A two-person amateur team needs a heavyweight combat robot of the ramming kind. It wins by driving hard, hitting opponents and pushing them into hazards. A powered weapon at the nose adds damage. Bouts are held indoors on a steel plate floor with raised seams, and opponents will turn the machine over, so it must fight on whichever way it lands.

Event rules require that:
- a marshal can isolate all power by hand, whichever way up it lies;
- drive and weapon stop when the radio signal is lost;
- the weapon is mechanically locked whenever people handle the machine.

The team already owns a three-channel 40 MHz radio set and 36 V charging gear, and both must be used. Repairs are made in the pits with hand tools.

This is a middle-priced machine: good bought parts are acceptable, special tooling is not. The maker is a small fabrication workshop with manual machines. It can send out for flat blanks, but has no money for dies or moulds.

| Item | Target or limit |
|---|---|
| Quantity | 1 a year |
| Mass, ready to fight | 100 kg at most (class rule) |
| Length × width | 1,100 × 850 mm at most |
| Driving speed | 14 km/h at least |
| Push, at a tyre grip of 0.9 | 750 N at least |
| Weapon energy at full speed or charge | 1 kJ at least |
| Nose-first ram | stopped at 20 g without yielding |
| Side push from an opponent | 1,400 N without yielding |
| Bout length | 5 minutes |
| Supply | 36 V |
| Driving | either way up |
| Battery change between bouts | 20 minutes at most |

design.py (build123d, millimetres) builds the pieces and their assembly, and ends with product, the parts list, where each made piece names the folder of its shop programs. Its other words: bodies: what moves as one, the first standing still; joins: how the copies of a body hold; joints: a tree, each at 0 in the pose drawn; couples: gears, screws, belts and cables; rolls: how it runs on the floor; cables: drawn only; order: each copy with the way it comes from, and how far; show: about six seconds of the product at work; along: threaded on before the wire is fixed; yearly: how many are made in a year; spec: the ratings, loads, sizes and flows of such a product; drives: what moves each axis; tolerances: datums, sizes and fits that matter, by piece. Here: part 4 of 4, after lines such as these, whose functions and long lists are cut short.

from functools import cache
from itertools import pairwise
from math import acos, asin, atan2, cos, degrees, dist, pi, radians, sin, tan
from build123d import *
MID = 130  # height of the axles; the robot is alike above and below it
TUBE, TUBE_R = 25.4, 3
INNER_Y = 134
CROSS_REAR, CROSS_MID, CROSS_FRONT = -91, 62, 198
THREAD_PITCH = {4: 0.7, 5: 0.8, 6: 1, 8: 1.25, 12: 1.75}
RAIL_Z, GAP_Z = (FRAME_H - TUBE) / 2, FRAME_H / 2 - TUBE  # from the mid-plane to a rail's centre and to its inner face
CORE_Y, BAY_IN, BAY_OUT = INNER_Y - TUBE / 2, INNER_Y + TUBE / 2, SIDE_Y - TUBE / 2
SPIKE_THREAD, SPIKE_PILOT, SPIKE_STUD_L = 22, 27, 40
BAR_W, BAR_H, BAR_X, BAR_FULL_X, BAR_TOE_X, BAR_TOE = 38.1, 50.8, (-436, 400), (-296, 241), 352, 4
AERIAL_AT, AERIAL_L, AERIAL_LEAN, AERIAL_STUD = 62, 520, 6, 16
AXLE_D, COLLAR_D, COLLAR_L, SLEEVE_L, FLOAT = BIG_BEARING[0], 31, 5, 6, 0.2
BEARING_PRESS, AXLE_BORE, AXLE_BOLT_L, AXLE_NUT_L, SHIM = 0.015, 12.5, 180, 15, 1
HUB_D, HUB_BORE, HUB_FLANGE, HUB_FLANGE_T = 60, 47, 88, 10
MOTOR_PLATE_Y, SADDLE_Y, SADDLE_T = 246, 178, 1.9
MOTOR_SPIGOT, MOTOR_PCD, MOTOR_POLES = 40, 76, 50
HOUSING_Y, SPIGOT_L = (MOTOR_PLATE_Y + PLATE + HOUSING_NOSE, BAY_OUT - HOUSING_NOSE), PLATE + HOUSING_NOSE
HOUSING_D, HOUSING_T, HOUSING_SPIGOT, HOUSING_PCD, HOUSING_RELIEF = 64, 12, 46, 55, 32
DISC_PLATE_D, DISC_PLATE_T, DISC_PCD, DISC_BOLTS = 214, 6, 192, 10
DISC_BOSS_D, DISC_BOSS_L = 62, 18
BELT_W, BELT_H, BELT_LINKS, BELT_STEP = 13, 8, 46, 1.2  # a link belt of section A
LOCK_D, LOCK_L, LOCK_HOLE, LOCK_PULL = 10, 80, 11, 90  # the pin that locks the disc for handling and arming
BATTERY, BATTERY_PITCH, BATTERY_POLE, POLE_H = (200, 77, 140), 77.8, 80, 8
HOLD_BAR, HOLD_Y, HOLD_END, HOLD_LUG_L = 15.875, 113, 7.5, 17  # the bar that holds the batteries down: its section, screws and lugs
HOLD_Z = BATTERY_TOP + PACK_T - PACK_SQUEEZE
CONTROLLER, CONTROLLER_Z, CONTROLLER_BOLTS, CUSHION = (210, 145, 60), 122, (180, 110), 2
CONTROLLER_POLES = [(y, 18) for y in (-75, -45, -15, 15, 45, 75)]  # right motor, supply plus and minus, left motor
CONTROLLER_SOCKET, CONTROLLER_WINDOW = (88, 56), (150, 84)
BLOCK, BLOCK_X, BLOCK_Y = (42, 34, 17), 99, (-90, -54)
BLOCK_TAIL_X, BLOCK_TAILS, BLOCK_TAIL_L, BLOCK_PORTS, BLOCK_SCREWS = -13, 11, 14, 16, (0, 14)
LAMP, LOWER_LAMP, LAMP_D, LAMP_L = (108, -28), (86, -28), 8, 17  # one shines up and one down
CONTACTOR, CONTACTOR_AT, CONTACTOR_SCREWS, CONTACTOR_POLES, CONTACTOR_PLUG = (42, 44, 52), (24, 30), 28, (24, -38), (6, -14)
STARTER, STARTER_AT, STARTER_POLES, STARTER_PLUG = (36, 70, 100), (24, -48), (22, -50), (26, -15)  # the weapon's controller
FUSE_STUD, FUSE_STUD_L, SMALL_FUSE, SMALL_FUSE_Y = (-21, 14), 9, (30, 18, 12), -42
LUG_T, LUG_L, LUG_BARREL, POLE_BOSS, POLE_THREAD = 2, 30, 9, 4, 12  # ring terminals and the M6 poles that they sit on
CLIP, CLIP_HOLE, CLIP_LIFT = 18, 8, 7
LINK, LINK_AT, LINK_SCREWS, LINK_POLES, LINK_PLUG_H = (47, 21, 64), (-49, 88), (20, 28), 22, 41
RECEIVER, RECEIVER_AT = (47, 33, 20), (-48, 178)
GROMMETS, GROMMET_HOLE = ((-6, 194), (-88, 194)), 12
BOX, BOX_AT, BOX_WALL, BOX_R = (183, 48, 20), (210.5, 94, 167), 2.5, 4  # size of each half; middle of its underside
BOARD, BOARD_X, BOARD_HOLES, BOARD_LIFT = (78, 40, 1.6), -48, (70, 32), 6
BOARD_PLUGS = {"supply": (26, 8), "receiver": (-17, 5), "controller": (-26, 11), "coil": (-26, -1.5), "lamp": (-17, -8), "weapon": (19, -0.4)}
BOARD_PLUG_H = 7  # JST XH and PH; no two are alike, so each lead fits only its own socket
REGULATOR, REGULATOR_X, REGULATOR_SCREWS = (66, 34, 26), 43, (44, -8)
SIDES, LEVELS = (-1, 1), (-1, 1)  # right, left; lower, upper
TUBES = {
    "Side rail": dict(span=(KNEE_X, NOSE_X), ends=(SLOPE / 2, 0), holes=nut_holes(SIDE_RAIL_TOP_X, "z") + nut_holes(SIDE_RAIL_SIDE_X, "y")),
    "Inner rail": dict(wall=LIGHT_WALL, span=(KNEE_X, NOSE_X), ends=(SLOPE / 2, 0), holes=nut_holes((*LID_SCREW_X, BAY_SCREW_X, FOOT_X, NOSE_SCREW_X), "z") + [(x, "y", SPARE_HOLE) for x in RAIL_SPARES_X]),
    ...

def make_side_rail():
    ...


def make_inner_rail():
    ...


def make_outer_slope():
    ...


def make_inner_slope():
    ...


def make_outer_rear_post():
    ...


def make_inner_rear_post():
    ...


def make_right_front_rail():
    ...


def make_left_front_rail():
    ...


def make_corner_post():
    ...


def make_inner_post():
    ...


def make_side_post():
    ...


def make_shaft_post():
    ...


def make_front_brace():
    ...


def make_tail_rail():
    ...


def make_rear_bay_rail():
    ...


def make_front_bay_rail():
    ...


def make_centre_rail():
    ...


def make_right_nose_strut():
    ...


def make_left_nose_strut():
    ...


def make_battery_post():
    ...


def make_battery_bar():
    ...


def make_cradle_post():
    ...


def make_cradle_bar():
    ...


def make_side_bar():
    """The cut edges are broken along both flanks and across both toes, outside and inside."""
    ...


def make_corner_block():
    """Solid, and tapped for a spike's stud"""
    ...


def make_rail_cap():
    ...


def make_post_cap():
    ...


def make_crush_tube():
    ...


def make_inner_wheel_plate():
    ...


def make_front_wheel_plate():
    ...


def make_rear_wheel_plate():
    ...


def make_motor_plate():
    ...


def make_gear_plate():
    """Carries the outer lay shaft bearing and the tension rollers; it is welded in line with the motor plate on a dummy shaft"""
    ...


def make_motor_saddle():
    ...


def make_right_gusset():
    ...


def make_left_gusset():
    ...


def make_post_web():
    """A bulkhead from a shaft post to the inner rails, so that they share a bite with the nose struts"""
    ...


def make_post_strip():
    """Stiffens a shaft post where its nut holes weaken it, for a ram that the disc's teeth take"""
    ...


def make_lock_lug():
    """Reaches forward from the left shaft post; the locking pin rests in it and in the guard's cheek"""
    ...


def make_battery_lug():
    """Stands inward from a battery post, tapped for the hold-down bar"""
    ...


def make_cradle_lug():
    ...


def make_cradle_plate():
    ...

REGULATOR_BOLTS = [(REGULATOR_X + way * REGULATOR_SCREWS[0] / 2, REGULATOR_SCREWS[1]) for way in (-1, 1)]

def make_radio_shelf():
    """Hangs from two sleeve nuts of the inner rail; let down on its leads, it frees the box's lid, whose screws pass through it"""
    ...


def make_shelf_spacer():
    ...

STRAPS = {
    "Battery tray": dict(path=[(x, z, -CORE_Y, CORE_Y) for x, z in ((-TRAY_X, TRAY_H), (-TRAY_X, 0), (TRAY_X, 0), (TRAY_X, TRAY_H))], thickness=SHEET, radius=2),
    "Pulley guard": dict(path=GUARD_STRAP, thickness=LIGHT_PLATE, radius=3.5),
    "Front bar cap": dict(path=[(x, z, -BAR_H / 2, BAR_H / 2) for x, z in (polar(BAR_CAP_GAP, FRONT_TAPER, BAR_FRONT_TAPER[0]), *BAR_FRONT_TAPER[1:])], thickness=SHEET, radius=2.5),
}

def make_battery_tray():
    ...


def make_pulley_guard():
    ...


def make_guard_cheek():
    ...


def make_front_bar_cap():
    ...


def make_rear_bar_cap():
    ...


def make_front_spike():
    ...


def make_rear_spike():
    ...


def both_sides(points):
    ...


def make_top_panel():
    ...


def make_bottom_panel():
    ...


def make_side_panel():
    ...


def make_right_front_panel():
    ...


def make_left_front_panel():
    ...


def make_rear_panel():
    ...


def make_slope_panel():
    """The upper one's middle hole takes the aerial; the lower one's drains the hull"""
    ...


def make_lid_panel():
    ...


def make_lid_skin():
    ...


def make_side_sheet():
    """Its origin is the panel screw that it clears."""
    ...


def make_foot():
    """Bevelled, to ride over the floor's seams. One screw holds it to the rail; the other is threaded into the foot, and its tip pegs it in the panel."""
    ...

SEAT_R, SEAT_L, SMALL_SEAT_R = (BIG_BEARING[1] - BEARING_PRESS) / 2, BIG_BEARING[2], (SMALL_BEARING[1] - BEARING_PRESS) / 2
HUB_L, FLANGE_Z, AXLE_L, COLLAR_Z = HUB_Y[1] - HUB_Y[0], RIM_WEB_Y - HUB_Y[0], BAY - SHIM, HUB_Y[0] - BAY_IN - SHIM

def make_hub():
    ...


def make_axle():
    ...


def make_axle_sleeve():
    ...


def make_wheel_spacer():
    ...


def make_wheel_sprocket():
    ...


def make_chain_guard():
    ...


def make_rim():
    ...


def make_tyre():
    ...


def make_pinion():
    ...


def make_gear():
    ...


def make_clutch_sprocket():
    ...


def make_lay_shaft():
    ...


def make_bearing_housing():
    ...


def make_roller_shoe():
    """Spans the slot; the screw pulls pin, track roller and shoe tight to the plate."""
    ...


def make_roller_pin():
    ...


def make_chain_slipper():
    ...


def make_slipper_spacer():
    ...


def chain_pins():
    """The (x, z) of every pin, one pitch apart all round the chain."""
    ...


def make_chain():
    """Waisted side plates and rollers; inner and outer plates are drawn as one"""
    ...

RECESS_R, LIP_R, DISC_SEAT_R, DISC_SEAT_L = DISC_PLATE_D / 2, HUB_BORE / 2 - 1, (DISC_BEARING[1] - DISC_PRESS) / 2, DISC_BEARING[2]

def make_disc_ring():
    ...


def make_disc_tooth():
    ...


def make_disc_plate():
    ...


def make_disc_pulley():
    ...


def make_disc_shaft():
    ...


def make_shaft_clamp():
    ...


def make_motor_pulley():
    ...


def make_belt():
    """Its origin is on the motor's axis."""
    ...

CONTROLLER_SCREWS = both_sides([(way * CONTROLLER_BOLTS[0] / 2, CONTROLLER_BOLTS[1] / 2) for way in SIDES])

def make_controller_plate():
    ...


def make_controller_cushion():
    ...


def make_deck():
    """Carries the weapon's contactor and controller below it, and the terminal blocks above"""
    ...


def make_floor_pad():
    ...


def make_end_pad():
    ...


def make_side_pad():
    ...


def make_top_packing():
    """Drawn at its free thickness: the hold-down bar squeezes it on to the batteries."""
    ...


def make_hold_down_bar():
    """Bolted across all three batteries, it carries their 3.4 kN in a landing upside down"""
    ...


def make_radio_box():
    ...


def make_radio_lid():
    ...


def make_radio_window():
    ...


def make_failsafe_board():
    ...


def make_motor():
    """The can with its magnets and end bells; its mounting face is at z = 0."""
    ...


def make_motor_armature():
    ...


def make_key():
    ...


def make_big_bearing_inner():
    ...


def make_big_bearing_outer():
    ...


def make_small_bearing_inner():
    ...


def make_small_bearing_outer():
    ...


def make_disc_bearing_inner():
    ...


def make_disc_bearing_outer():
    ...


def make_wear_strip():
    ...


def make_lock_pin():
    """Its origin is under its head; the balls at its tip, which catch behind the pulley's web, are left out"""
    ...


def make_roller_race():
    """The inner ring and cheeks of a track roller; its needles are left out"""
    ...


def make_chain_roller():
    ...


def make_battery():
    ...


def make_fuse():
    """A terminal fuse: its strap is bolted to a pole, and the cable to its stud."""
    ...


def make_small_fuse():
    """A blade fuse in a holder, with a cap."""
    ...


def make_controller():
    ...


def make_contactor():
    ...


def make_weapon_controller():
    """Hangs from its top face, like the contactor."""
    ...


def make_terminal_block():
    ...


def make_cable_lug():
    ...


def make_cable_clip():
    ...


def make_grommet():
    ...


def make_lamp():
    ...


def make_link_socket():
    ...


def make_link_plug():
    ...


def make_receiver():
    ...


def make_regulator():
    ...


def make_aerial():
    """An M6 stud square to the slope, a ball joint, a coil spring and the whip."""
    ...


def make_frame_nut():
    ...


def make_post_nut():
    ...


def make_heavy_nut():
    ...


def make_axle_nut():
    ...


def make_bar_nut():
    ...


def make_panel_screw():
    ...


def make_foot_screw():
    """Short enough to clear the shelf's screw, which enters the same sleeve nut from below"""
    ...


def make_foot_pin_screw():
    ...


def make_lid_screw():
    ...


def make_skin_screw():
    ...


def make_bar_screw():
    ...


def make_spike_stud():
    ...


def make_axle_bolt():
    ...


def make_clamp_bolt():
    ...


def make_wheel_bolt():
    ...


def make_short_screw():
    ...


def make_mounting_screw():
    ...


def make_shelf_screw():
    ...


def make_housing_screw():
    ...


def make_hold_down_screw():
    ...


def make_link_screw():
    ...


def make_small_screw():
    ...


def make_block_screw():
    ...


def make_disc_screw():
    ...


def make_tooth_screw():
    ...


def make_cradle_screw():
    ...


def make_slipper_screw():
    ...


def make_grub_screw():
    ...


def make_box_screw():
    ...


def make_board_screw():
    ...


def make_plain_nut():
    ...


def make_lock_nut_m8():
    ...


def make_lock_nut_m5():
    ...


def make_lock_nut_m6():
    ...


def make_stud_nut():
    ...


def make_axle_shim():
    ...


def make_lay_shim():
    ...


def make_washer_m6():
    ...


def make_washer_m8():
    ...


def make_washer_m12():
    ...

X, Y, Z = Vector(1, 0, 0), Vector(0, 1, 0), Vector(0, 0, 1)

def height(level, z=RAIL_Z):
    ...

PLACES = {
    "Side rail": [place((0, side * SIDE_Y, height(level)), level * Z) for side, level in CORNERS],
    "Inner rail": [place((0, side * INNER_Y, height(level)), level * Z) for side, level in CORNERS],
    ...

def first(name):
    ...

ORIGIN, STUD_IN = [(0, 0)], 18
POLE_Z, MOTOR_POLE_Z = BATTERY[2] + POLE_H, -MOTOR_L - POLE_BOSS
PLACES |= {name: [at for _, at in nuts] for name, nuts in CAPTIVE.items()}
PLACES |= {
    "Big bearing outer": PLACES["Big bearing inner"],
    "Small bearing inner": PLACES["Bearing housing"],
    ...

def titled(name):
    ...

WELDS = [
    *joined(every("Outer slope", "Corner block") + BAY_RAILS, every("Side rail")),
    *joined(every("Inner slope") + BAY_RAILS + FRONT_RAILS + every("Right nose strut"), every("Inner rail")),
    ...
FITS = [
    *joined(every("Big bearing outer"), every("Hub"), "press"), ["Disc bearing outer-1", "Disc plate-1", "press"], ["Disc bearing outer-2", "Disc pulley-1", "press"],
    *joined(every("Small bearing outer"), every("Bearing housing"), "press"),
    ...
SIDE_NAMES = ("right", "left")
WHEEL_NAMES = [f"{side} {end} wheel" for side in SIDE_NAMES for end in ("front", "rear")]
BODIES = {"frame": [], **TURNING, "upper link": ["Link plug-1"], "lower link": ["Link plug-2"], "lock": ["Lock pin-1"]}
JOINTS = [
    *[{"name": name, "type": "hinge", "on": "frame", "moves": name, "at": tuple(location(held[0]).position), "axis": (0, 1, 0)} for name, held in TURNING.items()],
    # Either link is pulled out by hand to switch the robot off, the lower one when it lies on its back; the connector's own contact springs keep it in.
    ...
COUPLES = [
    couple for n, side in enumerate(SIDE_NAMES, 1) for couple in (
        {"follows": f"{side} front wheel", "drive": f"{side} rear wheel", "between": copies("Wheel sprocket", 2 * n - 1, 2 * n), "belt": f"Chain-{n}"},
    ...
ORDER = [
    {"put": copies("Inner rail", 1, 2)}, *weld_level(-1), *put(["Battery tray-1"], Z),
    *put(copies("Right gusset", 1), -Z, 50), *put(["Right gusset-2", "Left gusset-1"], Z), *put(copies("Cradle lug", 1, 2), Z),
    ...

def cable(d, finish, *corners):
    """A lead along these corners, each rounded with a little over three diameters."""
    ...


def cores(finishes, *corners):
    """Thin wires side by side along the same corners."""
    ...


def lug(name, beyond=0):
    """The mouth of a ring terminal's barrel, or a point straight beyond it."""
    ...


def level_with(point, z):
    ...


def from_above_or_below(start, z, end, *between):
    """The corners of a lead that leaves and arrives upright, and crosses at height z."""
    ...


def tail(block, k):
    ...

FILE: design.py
def port(block, way, beyond=0):
    return (first(f"{block} block") * Pos(BLOCK[0] / 2 + POLE_BOSS + beyond, way * BLOCK_PORTS / 2, BLOCK[2] / 2)).position


def link_pole(side, way):
    return (PLACES["Link socket"][SIDES.index(side)] * Pos(way * LINK_POLES / 2, 0, 0)).position


def from_board(plug, x):
    """Up from a plug on the board, and back through the box's mouth as far as x."""
    at = (first("Failsafe board") * Pos(*BOARD_PLUGS[plug], BOARD[2] + BOARD_PLUG_H)).position
    return [at, level_with(at, LOOM_Z), Vector(x, at.Y, LOOM_Z)]


MAIN, MOTOR_LEAD, THIN_WIRE, CORE, SIGNAL = 7, 6, 2.4, 1.15, 3  # 16, 10, 1 and 0.25 square millimetres; screened cable
PLUS, MINUS, GREY = "#c4202a rubber", "black rubber", "grey plastic"
LOOM_Z, UPPER_CLIPS, LOWER_CLIPS, BAR_CLIPS = 194, MID + GAP_Z - CLIP_LIFT, MID - GAP_Z + CLIP_LIFT, HOLD_Z + HOLD_BAR + CLIP_LIFT
REGULATOR_REAR, RECEIVER_Y = BOX_AT[0] + REGULATOR_X - REGULATOR[0] / 2, -SADDLE_Y - SADDLE_T - RECEIVER[2] + 4
COIL_PLUG = (first("Contactor") * Pos(0, CONTACTOR[1] / 2 + CONTACTOR_PLUG[0], CONTACTOR_PLUG[1])).position
SIGNAL_PLUG = (first("Controller") * Pos(*CONTROLLER_SOCKET, CONTROLLER[2])).position
STARTER_SIGNAL = (first("Weapon controller") * Pos(STARTER[0] / 2 + POLE_BOSS, *STARTER_PLUG)).position
LAMP_TAIL, LOWER_LAMP_TAIL = ((lamp * Pos(0, 0, -LAMP_L)).position for lamp in PLACES["Lamp"])
AERIAL_TAIL = first("Aerial") * Pos(0, 0, -AERIAL_STUD)
(RX_X, GROMMET_Z), (AERIAL_X, _) = GROMMETS
FUSED_X, FUSED_Z, FUSE_ENDS = CROSS_FRONT - TUBE / 2 - CLIP_LIFT, height(1) + 1.5, [SMALL_FUSE_Y + way * SMALL_FUSE[0] / 2 for way in SIDES]

# Rails:
#   36 V, 200 A: three batteries in series, the fuse, the upper link in the plus lead and the lower link in the minus lead, and the two terminal blocks (16 mm2).
#                Pulling either link is the stop: it cuts everything, and the weapon controller's blocking diode keeps the coasting disc from feeding the blocks.
#                A full push with the disc held draws 170 A; starting the disc in a push, 280 A for under a second.
#   36 V, 80 A:  the weapon's branch: its own fuse, the contactor and the weapon controller (10 mm2).
#   12 V, 3 A:   the regulator, from the blocks through the small fuse (1 mm2), isolated so that signal ground is no way back for the motors;
#                it feeds the failsafe board, and through it the contactor's coil (0.5 A) and the two lamps.
#   5 V, 0.1 A:  the failsafe board's own regulator; it feeds the receiver.
# Loads and inputs:
#   right and left drive motors, 80 A at wheelspin: one 120 A channel of the controller each, two 10 mm2 leads; the controller brakes them.
#   weapon motor, 15 A at speed: the weapon controller in its plus lead ramps it up at 120 A at most, under the belt's grip, and folds back to 40 A
#     (7 A from the supply) when the disc is held. The board stops the controller first and then drops the contactor's coil; either alone stops the drive.
#   receiver: three channels into the board, which passes two on to the controller and one to the weapon controller, and drops all three when the signal fails.
CABLES = [
    cable(MAIN, PLUS, lug("right battery -"), lug("middle battery +")),
    cable(MAIN, PLUS, lug("middle battery -"), lug("left battery +")),
    cable(MAIN, PLUS, lug("fuse"), lug("fuse", 24), (-106, -154, 62), level_with(link_pole(-1, -1), 62), link_pole(-1, -1)),
    cable(MAIN, PLUS, link_pole(-1, 1), level_with(link_pole(-1, 1), LOWER_CLIPS), (-2, -INNER_Y, LOWER_CLIPS), (45, -INNER_Y, LOWER_CLIPS), level_with(tail("Positive", -1), 66), tail("Positive", -1)),
    cable(MAIN, MINUS, lug("left battery -"), lug("left battery -", 10), (-229, BATTERY_PITCH, BAR_CLIPS), (-190, BATTERY_PITCH, BAR_CLIPS), (-158, INNER_Y, UPPER_CLIPS), (-105, INNER_Y, UPPER_CLIPS),
          level_with(link_pole(1, -1), UPPER_CLIPS), link_pole(1, -1)),
    cable(MAIN, MINUS, link_pole(1, 1), level_with(link_pole(1, 1), UPPER_CLIPS), (-38, CORE_Y, UPPER_CLIPS), (-38, CORE_Y, LOWER_CLIPS), (0, INNER_Y, LOWER_CLIPS),
          (tail("Negative", 0).X, INNER_Y, LOWER_CLIPS), level_with(tail("Negative", 0), 72), tail("Negative", 0)),
    cable(MAIN, PLUS, *from_above_or_below(tail("Positive", 0), 83, lug("supply +"))),
    cable(MAIN, MINUS, *from_above_or_below(tail("Negative", -1), 83, lug("supply -"))),
    *[cable(MOTOR_LEAD, finish, *from_above_or_below(lug(f"{side} {pole}"), z, lug(f"{side} motor {pole}"))) for side in SIDE_NAMES for pole, finish, z in (("A", PLUS, 88), ("B", MINUS, 74))],
    cable(MOTOR_LEAD, PLUS, tail("Positive", 1), level_with(tail("Positive", 1), lug("weapon fuse").Z), lug("weapon fuse", 45), lug("weapon fuse")),
    cable(MOTOR_LEAD, PLUS, *from_above_or_below(lug("contactor"), 100, lug("weapon +"))),
    cable(MOTOR_LEAD, MINUS, *from_above_or_below(tail("Negative", 1), 100, lug("weapon -"))),
    cable(MOTOR_LEAD, PLUS, *from_above_or_below(lug("weapon out"), 56, lug("weapon motor B"))),
    cable(MOTOR_LEAD, MINUS, port("Negative", -1), port("Negative", -1, 48), lug("weapon motor A", 30), lug("weapon motor A")),
    cable(THIN_WIRE, PLUS, port("Positive", 1), port("Positive", 1, 20), (FUSED_X, port("Positive", 1).Y, FUSED_Z), (FUSED_X, FUSE_ENDS[0], FUSED_Z)),
    cable(THIN_WIRE, PLUS, (FUSED_X, FUSE_ENDS[1], FUSED_Z), (FUSED_X, 48, FUSED_Z), (98, 52, 209), (98, 82, 190), (REGULATOR_REAR, 82, 190)),
    cable(THIN_WIRE, MINUS, port("Negative", 1), port("Negative", 1, 35), (FUSED_X, -8, FUSED_Z - 3), (FUSED_X, 42, FUSED_Z - 3), (103, 47, 202), (103, 79, 190), (REGULATOR_REAR, 79, 190)),
    *[cable(THIN_WIRE, finish, *(corner + way * THIN_WIRE / 2 * Y for corner in from_board("supply", REGULATOR_REAR))) for finish, way in ((PLUS, 1), (MINUS, -1))],
    *cores((PLUS, MINUS), *from_board("lamp", 92), (92, 20, 181), level_with(LAMP_TAIL, 181), LAMP_TAIL),
    *cores((PLUS, MINUS), *from_above_or_below(LAMP_TAIL + 2.5 * X, 186, Vector(LAMP[0], -8, 226)), (LOWER_LAMP[0], -8, 226), level_with(LOWER_LAMP_TAIL, 226), LOWER_LAMP_TAIL),
    *cores((GREY, MINUS), *from_board("weapon", 0)[:2], (170, 89.5, LOOM_Z), (80, 89.5, LOOM_Z), STARTER_SIGNAL + (18, 62, 0), STARTER_SIGNAL + 18 * X, STARTER_SIGNAL),
    *cores((PLUS, MINUS), *from_board("coil", COIL_PLUG.X), COIL_PLUG + 10 * Y, COIL_PLUG),
    cable(SIGNAL, GREY, *from_board("controller", 22), SIGNAL_PLUG + 15 * X, SIGNAL_PLUG),
    *cores((PLUS, MINUS, GREY, GREY, GREY), *from_board("receiver", RX_X), (RX_X, RECEIVER_Y, GROMMET_Z), (RECEIVER_AT[0] + RECEIVER[0] / 2, RECEIVER_Y, GROMMET_Z - 6)),
    # The aerial's lead ends on its stud; the small ring terminal there is left out
    cable(SIGNAL, MINUS, (RECEIVER_AT[0] - RECEIVER[0] / 2, RECEIVER_Y, GROMMET_Z - 6), (AERIAL_X, RECEIVER_Y, GROMMET_Z), (AERIAL_X, -160, GROMMET_Z), (CROSS_REAR, -125, UPPER_CLIPS),
          (CROSS_REAR, -95, UPPER_CLIPS), (-112, -95, UPPER_CLIPS), (-112, -BATTERY_PITCH / 2, UPPER_CLIPS), (-160, -BATTERY_PITCH / 2, BAR_CLIPS), (-320, -BATTERY_PITCH / 2, BAR_CLIPS),
          (AERIAL_TAIL * Pos(0, 0, -25)).position, AERIAL_TAIL.position),
]

# ---------------------------------------------------------------- materials and what is bought
RED, STEEL, ALLOY, TOUGH, BRIGHT, GEAR_STEEL = "#c8291d paint", "mild steel S235", "aluminium 6061-T6", "alloy steel 42CrMo4", "steel C45", "case-hardening steel 16MnCr5"


def made(material, finish, *names, **more):
    return {name: {"folder": name.lower().replace(" ", "_").replace("-", "_"), "material": material, "finish": finish, **more} for name in names}


def bought(what, finish, grams, **more):
    return {"bought": what, "finish": finish, "grams": grams, **more}


def tapped(d, points, z0, z1, male=False):
    return [{"male": male, "d": d, "pitch": THREAD_PITCH[d], "from": (x, y, z0), "to": (x, y, z1)} for x, y in points]


def hung_threads(size, places, z):
    """Of a unit under the deck: two screws in its top, and poles on its front."""
    face = size[0] / 2 + POLE_BOSS
    return tapped(4, both_sides([(0, CONTACTOR_SCREWS / 2)]), 0, -9) + [{"male": False, "d": 6, "pitch": 1, "from": (face, y, z), "to": (face - POLE_THREAD, y, z)} for y in places]


def sleeve_nut(d, length, grams):
    return bought(f"weld-in sleeve nut M{d} x {length}", "steel", grams, material=STEEL, threads=tapped(d, ORIGIN, -length / 2, length / 2))


MOTOR_NAME = "brushed permanent-magnet DC motor 24 V 750 W (of the Bosch GPA 750 kind), 2.2 N m, 5800 rpm at 36 V, with suppression capacitors"
WHEEL_NAME = "kart wheel: 10 x 4.5-5 pneumatic rain tyre, 260 across at 3 bar, on a 5 inch rim, ordered with its centre bored and drilled to suit"
LINK_NAME = "removable power link: two-pole 120 A connector pair (SB120) with a pull handle, 240 A for a fight"
SMALL_BEARING_NAME, DISC_BEARING_NAME = "sealed self-aligning ball bearing 2203-2RS, 17 x 40 x 16", "sealed spherical roller bearing BS2-2205-2RS, 25 x 52 x 23"
ROLLER_NAME = "sealed yoke-type track roller NATR 12, 12 x 32 x 15"
MOTOR_THREADS = tapped(6, both_sides([(0, MOTOR_PCD / 2)]), 0, -11.5) + tapped(6, [(way * MOTOR_POLES / 2, 0) for way in SIDES], MOTOR_POLE_Z, MOTOR_POLE_Z + POLE_THREAD)
FUSE_THREADS = tapped(6, [(0, FUSE_STUD[0])], FUSE_STUD[1], FUSE_STUD[1] + FUSE_STUD_L, True)
STANDARD = {
    "Panel screw": "ISO10642 M6x16", "Weapon motor screw": "ISO10642 M6x16", "Foot screw": "ISO10642 M6x30", "Foot pin screw": "ISO10642 M6x16", "Disc screw": "ISO10642 M8x16",
    "Lid screw": "ISO7380 M6x25", "Skin screw": "ISO7380 M6x16", "Bar screw": "ISO7380 M8x20", "Roller screw": "ISO7380 M8x20", "Spike stud": f"ROD M12x{SPIKE_STUD_L}",
    "Axle bolt": f"ISO4017 M12x{AXLE_BOLT_L}", "Clamp bolt": "ISO4017 M12x70", "Wheel bolt": "ISO4762 M6x35", "Gear screw": "ISO4762 M6x12", "Tooth screw": "ISO4762 M8x20",
    "Motor screw": "ISO4762 M6x12", "Shelf screw": "ISO4762 M6x55", "Mounting screw": "ISO4762 M6x16", "Controller screw": "ISO4762 M6x12", "Pole screw": "ISO4762 M6x12", "Housing screw": "ISO4762 M4x16",
    "Link screw": "ISO4762 M5x35", "Block screw": "ISO4762 M4x25", "Contactor screw": "ISO4762 M4x16", "Small screw": "ISO4762 M4x12", "Pulley screw": "ISO4762 M6x16", "Cradle screw": "ISO4017 M8x80", "Slipper screw": "ISO4762 M8x70",
    "Grub screw": "ISO4026 M6x8", "Box screw": "TAPPING 2.9x30", "Board screw": "TAPPING 2.9x9.5", "Plain nut": "ISO4032 M8", "Lock nut M8": "ISO7040 M8",
    "Lock nut M5": "ISO7040 M5", "Lock nut M6": "ISO7040 M6", "Stud nut": "ISO4032 M6", "Washer M6": "ISO7089 M6", "Washer M8": "ISO7089 M8", "Washer M12": "ISO7089 M12",
    "Big bearing inner": "BEARING 6205", "Big bearing outer": "BEARING 6205", "Hold-down screw": "ISO4762 M6x25",
}
PLATED = ("Panel screw", "Lid screw", "Skin screw", "Bar screw")
PIECES = {
    **made(STEEL, RED, *TUBES, *STRAPS, "Crush tube", "Inner wheel plate", "Front wheel plate", "Rear wheel plate", "Motor plate", "Gear plate", "Motor saddle", "Right gusset", "Left gusset",
           "Post web", "Post strip", "Lock lug", "Battery lug", "Rail cap", "Post cap", "Cradle lug", "Cradle plate", "Guard cheek", "Rear bar cap"),
    **made("structural steel S355", RED, "Right nose strut", "Left nose strut"),  # 275 MPa in a bite that only the axles carry, 180 once the feet are down
    **made("structural steel S355", RED, "Side post", "Shaft post"),
    **made(TOUGH, "blackened steel", "Front spike", "Rear spike", threads=tapped(12, ORIGIN, 0, SPIKE_THREAD)),
    **made(STEEL, RED, "Corner block", threads=tapped(12, ORIGIN, -TUBE / 2, TUBE / 2)),
    **made(TOUGH, "blackened steel", "Disc tooth", "Disc shaft"),
    **made("PC", "clear", "Top panel", "Bottom panel", "Side panel", "Right front panel", "Left front panel", "Rear panel", "Slope panel", "Lid panel", "Deck"),
    **made("PC", "#2b1517 plastic", "Side sheet"),
    **made("aluminium 5052-H32", "#a09676 aluminium", "Lid skin"),
    **made("aluminium 5052-H32", "aluminium", "Chain guard", "Controller plate", "Radio shelf"),
    **made("HDPE", "white plastic", "Foot"),
    **made(ALLOY, "aluminium", "Hub", "Wheel spacer", "Bearing housing", "Slipper spacer", "Shelf spacer", "Disc plate", "Disc pulley", "Motor pulley", "Hold-down bar"),
    **made("aluminium 7075-T6", RED, "Shaft clamp"),
    **made("aluminium 7075-T6", "aluminium", "Axle"),
    **made(BRIGHT, "blackened steel", "Axle sleeve", "Lay shaft", "Roller pin", "Roller shoe", "Wheel sprocket"),
    **made(BRIGHT, "#4d4536 steel", "Disc ring"),
    **made(GEAR_STEEL, "blackened steel", "Pinion", "Gear", "Clutch sprocket"),
    **made("acetal (POM)", "black plastic", "Chain slipper"),
    **made("foam", "dark grey foam", "Floor pad", "End pad", "Side pad"),
    **made("rubber NBR", "black rubber", "Controller cushion", "Top packing"),
    **made("PETG", "#3b424c plastic", "Radio box"), **made("PETG", "#cfcbc0 plastic", "Radio lid"), **made("acrylic", "clear", "Radio window"),
    **made("FR4", "green", "Failsafe board"),
    **{titled(name): {"bought": size} | ({"finish": "zinc steel"} if name in PLATED else {}) for name, size in STANDARD.items()},
    "Frame nut": sleeve_nut(6, TUBE, 10), "Post nut": sleeve_nut(8, TUBE, 15), "Heavy nut": sleeve_nut(12, TUBE, 27), "Axle nut": sleeve_nut(12, AXLE_NUT_L, 16), "Bar nut": sleeve_nut(8, BAR_W, 23),
    "Tyre": bought(WHEEL_NAME, "#3a3f45 rubber", 1150, material="rubber NR"),
    "Rim": bought(WHEEL_NAME, "aluminium", 450, material="aluminium A356"),
    "Chain": bought(f"roller chain ISO 606 06B-1, {len(chain_pins())} links with a joining link", "#55524c steel", 600, material="steel"),
    "Chain roller": bought(ROLLER_NAME, "steel", 45, material="steel"), "Roller race": bought(ROLLER_NAME, "steel", 21, material="steel"),
    "Axle shim": bought("shim pack 13 x 24 x 1, picked to suit the welded bay", "steel", 3, material="steel"),
    "Lay shim": bought("shim pack DIN 988 17 x 24 x 1, picked to suit the welded plates", "steel", 2, material="steel"),
    "Small bearing inner": bought(SMALL_BEARING_NAME, "steel", 30, material="bearing steel"), "Small bearing outer": bought(SMALL_BEARING_NAME, "steel", 59, material="bearing steel"),
    "Disc bearing inner": bought(DISC_BEARING_NAME, "steel", 70, material="bearing steel"), "Disc bearing outer": bought(DISC_BEARING_NAME, "steel", 190, material="bearing steel"),
    "Wear strip": bought("self-adhesive UHMW-PE wear tape 25 x 1.5, cut 22 long", "black plastic", 1, material="UHMW-PE"),
    "Belt": bought(f"link V-belt section A 13 x 8, {BELT_LINKS} links of 20, parted and shortened by hand", "black rubber", 105, material="polyurethane rubber"),
    "Lock pin": bought(f"quick-release ball lock pin {LOCK_D} x {LOCK_L} with a pull ring", "stainless steel", 70, material="stainless steel 17-4 PH"),
    "Motor": bought(MOTOR_NAME, "#7d868a paint", 2400, material="steel", threads=MOTOR_THREADS),
    "Motor armature": bought(MOTOR_NAME, "steel", 1400, material="steel"),
    "Key": bought("parallel key DIN 6885 B 4 x 4 x 16", "steel", 2, material=BRIGHT),
    "Battery": bought("sealed lead-acid battery 12 V 14 Ah (the size of a Hawker SBS15), with M6 inserts", "#6b6e70 plastic", 5700, threads=tapped(6, [(way * BATTERY_POLE, 0) for way in SIDES], BATTERY[2] + POLE_H, BATTERY[2] + POLE_H - POLE_THREAD)),
    "Fuse": bought("battery terminal fuse 58 V 200 A with holder", "black plastic", 60, threads=FUSE_THREADS),
    "Weapon fuse": bought("battery terminal fuse 58 V 80 A with holder", "black plastic", 60, threads=FUSE_THREADS),
    "Small fuse": bought("in-line holder with a blade fuse 58 V 3 A", "black plastic", 10),
    "Controller": bought("two-channel reversing motor controller 10-60 V, 120 A a channel, with precharge and signal-loss stop", "black paint", 2900, material="aluminium A380",
                         threads=tapped(6, CONTROLLER_SCREWS, 0, 12) + tapped(6, CONTROLLER_POLES, CONTROLLER[2], CONTROLLER[2] - POLE_THREAD)),
    "Contactor": bought("sealed DC contactor 48 V 150 A, coil 12 V 6 W", "black plastic", 280, threads=hung_threads(CONTACTOR, [way * CONTACTOR_POLES[0] / 2 for way in SIDES], CONTACTOR_POLES[1])),
    "Weapon controller": bought(
        "one-way motor controller 12-48 V 120 A, with soft start, a current limit that folds back at stall, freewheel and reverse-blocking diodes, and an isolated pulse input with signal-loss stop",
        "black paint", 320, material="aluminium A380", threads=hung_threads(STARTER, [k * STARTER_POLES[0] for k in (-1, 0, 1)], STARTER_POLES[1])),
    "Positive block": bought("feed-through terminal block 48 V 250 A, red", "#c0303a plastic", 70),
    "Negative block": bought("feed-through terminal block 48 V 250 A, black", "black plastic", 70),
    "Cable lug": bought("crimp ring terminal M6, 10-16 mm2, tinned copper, with an insulating sleeve", "tin", 6, material="copper"),
    "Cable clip": bought("self-adhesive mount with a cable tie", "black plastic", 1, material="PA6"),
    "Grommet": bought("rubber grommet for a 12 mm hole in 2 mm plate", "black rubber", 1, material="rubber EPDM"),
    "Lamp": bought("panel LED lamp 12 V 20 mA, M8", "orange plastic", 4, threads=tapped(LAMP_D, ORIGIN, 0, -LAMP_L, True)),
    "Link socket": bought(LINK_NAME, "#5c6f80 plastic", 90), "Link plug": bought(LINK_NAME, "#5c6f80 plastic", 135),
    "Receiver": bought("radio receiver 40 MHz FM, 5 V 15 mA", "black plastic", 35),
    "Regulator": bought("potted isolated DC-DC regulator 18-60 V to 12 V 3 A", "#6a3a40 plastic", 110, threads=tapped(4, [(x - REGULATOR_X, y) for x, y in REGULATOR_BOLTS], 0, 9)),
    "Aerial": bought("40 MHz whip aerial on a spring base, M6 stud", "stainless steel", 35, material="stainless spring steel 301", threads=tapped(6, ORIGIN, 0, -AERIAL_STUD, True)),
}


def stand(name, piece):
    return [at * piece for at in PLACES[name]]


if __name__ == "__main__":
    assembly = Compound(children=[
        *stand("Side rail", make_side_rail()),  # Side rail
        *stand("Inner rail", make_inner_rail()),  # Inner rail
        *stand("Outer slope", make_outer_slope()),  # Outer slope
        *stand("Inner slope", make_inner_slope()),  # Inner slope
        *stand("Outer rear post", make_outer_rear_post()),  # Outer rear post
        *stand("Inner rear post", make_inner_rear_post()),  # Inner rear post
        *stand("Right front rail", make_right_front_rail()),  # Right front rail
        *stand("Left front rail", make_left_front_rail()),  # Left front rail
        *stand("Corner block", make_corner_block()),  # Corner block
        *stand("Corner post", make_corner_post()),  # Corner post
        *stand("Inner post", make_inner_post()),  # Inner post
        *stand("Side post", make_side_post()),  # Side post
        *stand("Shaft post", make_shaft_post()),  # Shaft post
        *stand("Front brace", make_front_brace()),  # Front brace
        *stand("Tail rail", make_tail_rail()),  # Tail rail
        *stand("Rear bay rail", make_rear_bay_rail()),  # Rear bay rail
        *stand("Front bay rail", make_front_bay_rail()),  # Front bay rail
        *stand("Centre rail", make_centre_rail()),  # Centre rail
        *stand("Right nose strut", make_right_nose_strut()),  # Right nose strut
        *stand("Left nose strut", make_left_nose_strut()),  # Left nose strut
        *stand("Right gusset", make_right_gusset()),  # Right gusset
        *stand("Left gusset", make_left_gusset()),  # Left gusset
        *stand("Inner wheel plate", make_inner_wheel_plate()),  # Inner wheel plate
        *stand("Front wheel plate", make_front_wheel_plate()),  # Front wheel plate
        *stand("Rear wheel plate", make_rear_wheel_plate()),  # Rear wheel plate
        *stand("Motor plate", make_motor_plate()),  # Motor plate
        *stand("Gear plate", make_gear_plate()),  # Gear plate
        *stand("Motor saddle", make_motor_saddle()),  # Motor saddle
        *stand("Cradle lug", make_cradle_lug()),  # Cradle lug
        *stand("Post web", make_post_web()),  # Post web
        *stand("Post strip", make_post_strip()),  # Post strip
        *stand("Lock lug", make_lock_lug()),  # Lock lug
        *stand("Rail cap", make_rail_cap()),  # Rail cap
        *stand("Post cap", make_post_cap()),  # Post cap
        *stand("Battery lug", make_battery_lug()),  # Battery lug
        *stand("Hold-down bar", make_hold_down_bar()),  # Hold-down bar
        *stand("Battery post", make_battery_post()),  # Battery post
        *stand("Battery bar", make_battery_bar()),  # Battery bar
        *stand("Radio shelf", make_radio_shelf()),  # Radio shelf
        *stand("Shelf spacer", make_shelf_spacer()),  # Shelf spacer
        *stand("Battery tray", make_battery_tray()),  # Battery tray
        *stand("Pulley guard", make_pulley_guard()),  # Pulley guard
        *stand("Guard cheek", make_guard_cheek()),  # Guard cheek
        *stand("Cradle post", make_cradle_post()),  # Cradle post
        *stand("Crush tube", make_crush_tube()),  # Crush tube
        *stand("Cradle bar", make_cradle_bar()),  # Cradle bar
        *stand("Cradle plate", make_cradle_plate()),  # Cradle plate
        *stand("Side bar", make_side_bar()),  # Side bar
        *stand("Front spike", make_front_spike()),  # Front spike
        *stand("Rear spike", make_rear_spike()),  # Rear spike
        *stand("Top panel", make_top_panel()),  # Top panel
        *stand("Bottom panel", make_bottom_panel()),  # Bottom panel
        *stand("Side panel", make_side_panel()),  # Side panel
        *stand("Right front panel", make_right_front_panel()),  # Right front panel
        *stand("Left front panel", make_left_front_panel()),  # Left front panel
        *stand("Rear panel", make_rear_panel()),  # Rear panel
        *stand("Slope panel", make_slope_panel()),  # Slope panel
        *stand("Lid panel", make_lid_panel()),  # Lid panel
        *stand("Lid skin", make_lid_skin()),  # Lid skin
        *stand("Side sheet", make_side_sheet()),  # Side sheet
        *stand("Foot", make_foot()),  # Foot
        *stand("Hub", make_hub()),  # Hub
        *stand("Axle", make_axle()),  # Axle

        *stand("Axle shim", make_axle_shim()),  # Axle shim
        *stand("Axle sleeve", make_axle_sleeve()),  # Axle sleeve
        *stand("Wheel spacer", make_wheel_spacer()),  # Wheel spacer
        *stand("Chain guard", make_chain_guard()),  # Chain guard
        *stand("Wheel sprocket", make_wheel_sprocket()),  # Wheel sprocket
        *stand("Rim", make_rim()),  # Rim
        *stand("Tyre", make_tyre()),  # Tyre
        *stand("Pinion", make_pinion()),  # Pinion
        *stand("Gear", make_gear()),  # Gear
        *stand("Clutch sprocket", make_clutch_sprocket()),  # Clutch sprocket
        *stand("Lay shaft", make_lay_shaft()),  # Lay shaft
        *stand("Lay shim", make_lay_shim()),  # Lay shim
        *stand("Bearing housing", make_bearing_housing()),  # Bearing housing
        *stand("Chain roller", make_chain_roller()),  # Chain roller
        *stand("Roller race", make_roller_race()),  # Roller race
        *stand("Roller pin", make_roller_pin()),  # Roller pin
        *stand("Roller shoe", make_roller_shoe()),  # Roller shoe
        *stand("Chain slipper", make_chain_slipper()),  # Chain slipper
        *stand("Slipper spacer", make_slipper_spacer()),  # Slipper spacer
        *stand("Chain", make_chain()),  # Chain
        *stand("Wear strip", make_wear_strip()),  # Wear strip
        *stand("Disc ring", make_disc_ring()),  # Disc ring
        *stand("Disc tooth", make_disc_tooth()),  # Disc tooth
        *stand("Disc plate", make_disc_plate()),  # Disc plate
        *stand("Disc pulley", make_disc_pulley()),  # Disc pulley
        *stand("Disc shaft", make_disc_shaft()),  # Disc shaft
        *stand("Shaft clamp", make_shaft_clamp()),  # Shaft clamp
        *stand("Motor pulley", make_motor_pulley()),  # Motor pulley
        *stand("Belt", make_belt()),  # Belt
        *stand("Lock pin", make_lock_pin()),  # Lock pin
        *stand("Disc bearing inner", make_disc_bearing_inner()),  # Disc bearing inner
        *stand("Disc bearing outer", make_disc_bearing_outer()),  # Disc bearing outer
        *stand("Motor", make_motor()),  # Motor
        *stand("Motor armature", make_motor_armature()),  # Motor armature
        *stand("Key", make_key()),  # Key
        *stand("Big bearing inner", make_big_bearing_inner()),  # Big bearing inner
        *stand("Battery", make_battery()),  # Battery
        *stand("Fuse", make_fuse()),  # Fuse
        *stand("Weapon fuse", make_fuse()),  # Weapon fuse
        *stand("Small fuse", make_small_fuse()),  # Small fuse
        *stand("Floor pad", make_floor_pad()),  # Floor pad
        *stand("End pad", make_end_pad()),  # End pad
        *stand("Side pad", make_side_pad()),  # Side pad
        *stand("Top packing", make_top_packing()),  # Top packing
        *stand("Controller plate", make_controller_plate()),  # Controller plate
        *stand("Controller cushion", make_controller_cushion()),  # Controller cushion
        *stand("Controller", make_controller()),  # Controller
        *stand("Deck", make_deck()),  # Deck
        *stand("Contactor", make_contactor()),  # Contactor
        *stand("Weapon controller", make_weapon_controller()),  # Weapon controller
        *stand("Positive block", make_terminal_block()),  # Positive block
        *stand("Negative block", make_terminal_block()),  # Negative block
        *stand("Lamp", make_lamp()),  # Lamp
        *stand("Link socket", make_link_socket()),  # Link socket
        *stand("Link plug", make_link_plug()),  # Link plug
        *stand("Receiver", make_receiver()),  # Receiver
        *stand("Radio box", make_radio_box()),  # Radio box
        *stand("Radio lid", make_radio_lid()),  # Radio lid
        *stand("Radio window", make_radio_window()),  # Radio window
        *stand("Failsafe board", make_failsafe_board()),  # Failsafe board
        *stand("Regulator", make_regulator()),  # Regulator
        *stand("Frame nut", make_frame_nut()),  # Frame nut
        *stand("Post nut", make_post_nut()),  # Post nut
        *stand("Heavy nut", make_heavy_nut()),  # Heavy nut
        *stand("Bar nut", make_bar_nut()),  # Bar nut
        *stand("Big bearing outer", make_big_bearing_outer()),  # Big bearing outer
        *stand("Small bearing inner", make_small_bearing_inner()),  # Small bearing inner
        *stand("Small bearing outer", make_small_bearing_outer()),  # Small bearing outer
        *stand("Front bar cap", make_front_bar_cap()),  # Front bar cap
        *stand("Rear bar cap", make_rear_bar_cap()),  # Rear bar cap
        *stand("Aerial", make_aerial()),  # Aerial
        *stand("Panel screw", make_panel_screw()),  # Panel screw, nylon patch
        *stand("Weapon motor screw", make_panel_screw()),  # Weapon motor screw, thread lock
        *stand("Foot screw", make_foot_screw()),  # Foot screw, nylon patch
        *stand("Foot pin screw", make_foot_pin_screw()),  # Foot pin screw
        *stand("Lid screw", make_lid_screw()),  # Lid screw, nylon patch
        *stand("Skin screw", make_skin_screw()),  # Skin screw
        *stand("Bar screw", make_bar_screw()),  # Bar screw, nylon patch
        *stand("Roller screw", make_bar_screw()),  # Roller screw, thread lock
        *stand("Spike stud", make_spike_stud()),  # Spike stud, thread lock
        *stand("Axle nut", make_axle_nut()),  # Axle nut
        *stand("Axle bolt", make_axle_bolt()),  # Axle bolt, thread lock
        *stand("Clamp bolt", make_clamp_bolt()),  # Clamp bolt, thread lock
        *stand("Wheel bolt", make_wheel_bolt()),  # Wheel bolt, thread lock
        *stand("Gear screw", make_short_screw()),  # Gear screw, thread lock
        *stand("Tooth screw", make_tooth_screw()),  # Tooth screw, thread lock
        *stand("Motor screw", make_short_screw()),  # Motor screw, thread lock
        *stand("Controller screw", make_short_screw()),  # Controller screw, thread lock
        *stand("Mounting screw", make_mounting_screw()),  # Mounting screw, nylon patch
        *stand("Cable lug", make_cable_lug()),  # Cable lug
        *stand("Pole screw", make_short_screw()),  # Pole screw, thread lock
        *stand("Stud nut", make_stud_nut()),  # Stud nut, thread lock
        *stand("Cable clip", make_cable_clip()),  # Cable clip
        *stand("Grommet", make_grommet()),  # Grommet
        *stand("Housing screw", make_housing_screw()),  # Housing screw, thread lock
        *stand("Link screw", make_link_screw()),  # Link screw
        *stand("Block screw", make_block_screw()),  # Block screw
        *stand("Contactor screw", make_housing_screw()),  # Contactor screw, nylon patch
        *stand("Small screw", make_small_screw()),  # Small screw, nylon patch
        *stand("Shelf screw", make_shelf_screw()),  # Shelf screw, thread lock
        *stand("Disc screw", make_disc_screw()),  # Disc screw, thread lock
        *stand("Pulley screw", make_mounting_screw()),  # Pulley screw, thread lock
        *stand("Hold-down screw", make_hold_down_screw()),  # Hold-down screw, thread lock
        *stand("Cradle screw", make_cradle_screw()),  # Cradle screw
        *stand("Slipper screw", make_slipper_screw()),  # Slipper screw
        *stand("Grub screw", make_grub_screw()),  # Grub screw, thread lock
        *stand("Box screw", make_box_screw()),  # Box screw
        *stand("Board screw", make_board_screw()),  # Board screw
        *stand("Plain nut", make_plain_nut()),  # Plain nut
        *stand("Lock nut M8", make_lock_nut_m8()),  # Lock nut M8
        *stand("Lock nut M5", make_lock_nut_m5()),  # Lock nut M5
        *stand("Lock nut M6", make_lock_nut_m6()),  # Lock nut M6
        *stand("Washer M6", make_washer_m6()),  # Washer M6
        *stand("Washer M8", make_washer_m8()),  # Washer M8
        *stand("Washer M12", make_washer_m12()),  # Washer M12
    ])

product = {
    "name": "Heavyweight combat robot",
    "yearly": 1,
    "pieces": PIECES,
    "bodies": BODIES,
    "joins": WELDS + FITS,
    "joints": JOINTS,
    "couples": COUPLES,
    "drives": [
        # One motor drives both wheels of its side through the chain; the whole side's torque is listed at the rear wheel
        *[{"joint": f"{side} rear wheel", "by": [f"Motor-{n}", f"Motor armature-{n}"], "rated": 28, "peak": 88, "speed": 1960} for n, side in enumerate(SIDE_NAMES, 1)],
        {"joint": "disc", "by": ["Motor-3", "Motor armature-3"], "rated": 5.6, "peak": 18, "speed": 12000}],
    "rolls": {"along": (1, 0, 0), "wheels": [[name, f"Tyre-{n}"] for n, name in enumerate(WHEEL_NAMES, 1)]},
    "cables": CABLES,
    "order": ORDER,
    "show": [
        {"move": {"lock": LOCK_PULL}, "seconds": 0.6},
        {"move": {"disc": -720}, "seconds": 1},
        {"move": {"roll": -300, "disc": -2160}, "seconds": 1.3},
        {"move": {"roll": 700, "disc": -4320}, "seconds": 1.6},
        {"move": {"roll": 0, "disc": -6480}, "seconds": 1.6}],
    "spec": {
        "grams": 98300,  # an estimate: it fights in the 100 kg class
        "volts": 36, "size": [None, 750, None],
        "run_hours": 0.083,  # one fight of five minutes
        "loads": [  # estimates: a ram stops it at 20 g on two spikes, the disc bites, an opponent pushes from the side, and the batteries take 20 g in a ram, a flip and a side hit
            {"on": "Front spike-1", "newtons": 10000, "way": (-1, 0, 0)}, {"on": "Battery-2", "newtons": 1100, "way": (1, 0, 0)},
            {"on": "Disc shaft-1", "newtons": 20000, "way": (0, 0, -1)}, {"on": "Side bar-1", "newtons": 1400, "way": (0, 1, 0)},
            {"on": "Hold-down bar-1", "newtons": 3400, "way": (0, 0, 1)}, {"on": "Battery post-7", "newtons": 2400, "way": (0, 1, 0)}]},
    "tolerances": {  # the bearing seats are drawn near the middle of M7 (P7 in the disc), so their band is even about the drawn size
        "Hub": {"datums": [(HUB_FLANGE / 2 - 1, 0, FLANGE_Z)], "features": [{"at": (SEAT_R, 0, z), "size": "JS7"} for z in (SEAT_L / 2, HUB_L - SEAT_L / 2)]},
        "Bearing housing": {"datums": [(HOUSING_SPIGOT / 2 + 1, 0, SPIGOT_L)], "features": [{"at": (SMALL_SEAT_R, 0, SPIGOT_L), "size": "JS7"}]},
        "Disc plate": {"datums": [(0, DISC_PCD / 2, DISC_PLATE_T)], "features": [{"at": (DISC_SEAT_R, 0, DISC_SEAT_L / 2 - DISC_BOSS_L), "size": "JS7"}]},
        "Disc pulley": {"datums": [(0, DISC_PCD / 2, -DISC_PLATE_T)], "features": [{"at": (DISC_SEAT_R, 0, -DISC_SEAT_L / 2), "size": "JS7"}]},
        "Axle": {"features": [{"at": (AXLE_D / 2, 0, (COLLAR_Z + AXLE_L) / 2), "size": "h7"}]},
        "Disc shaft": {"features": [{"at": (AXLE_D / 2, 0, 0), "size": "h7"}]}},
}
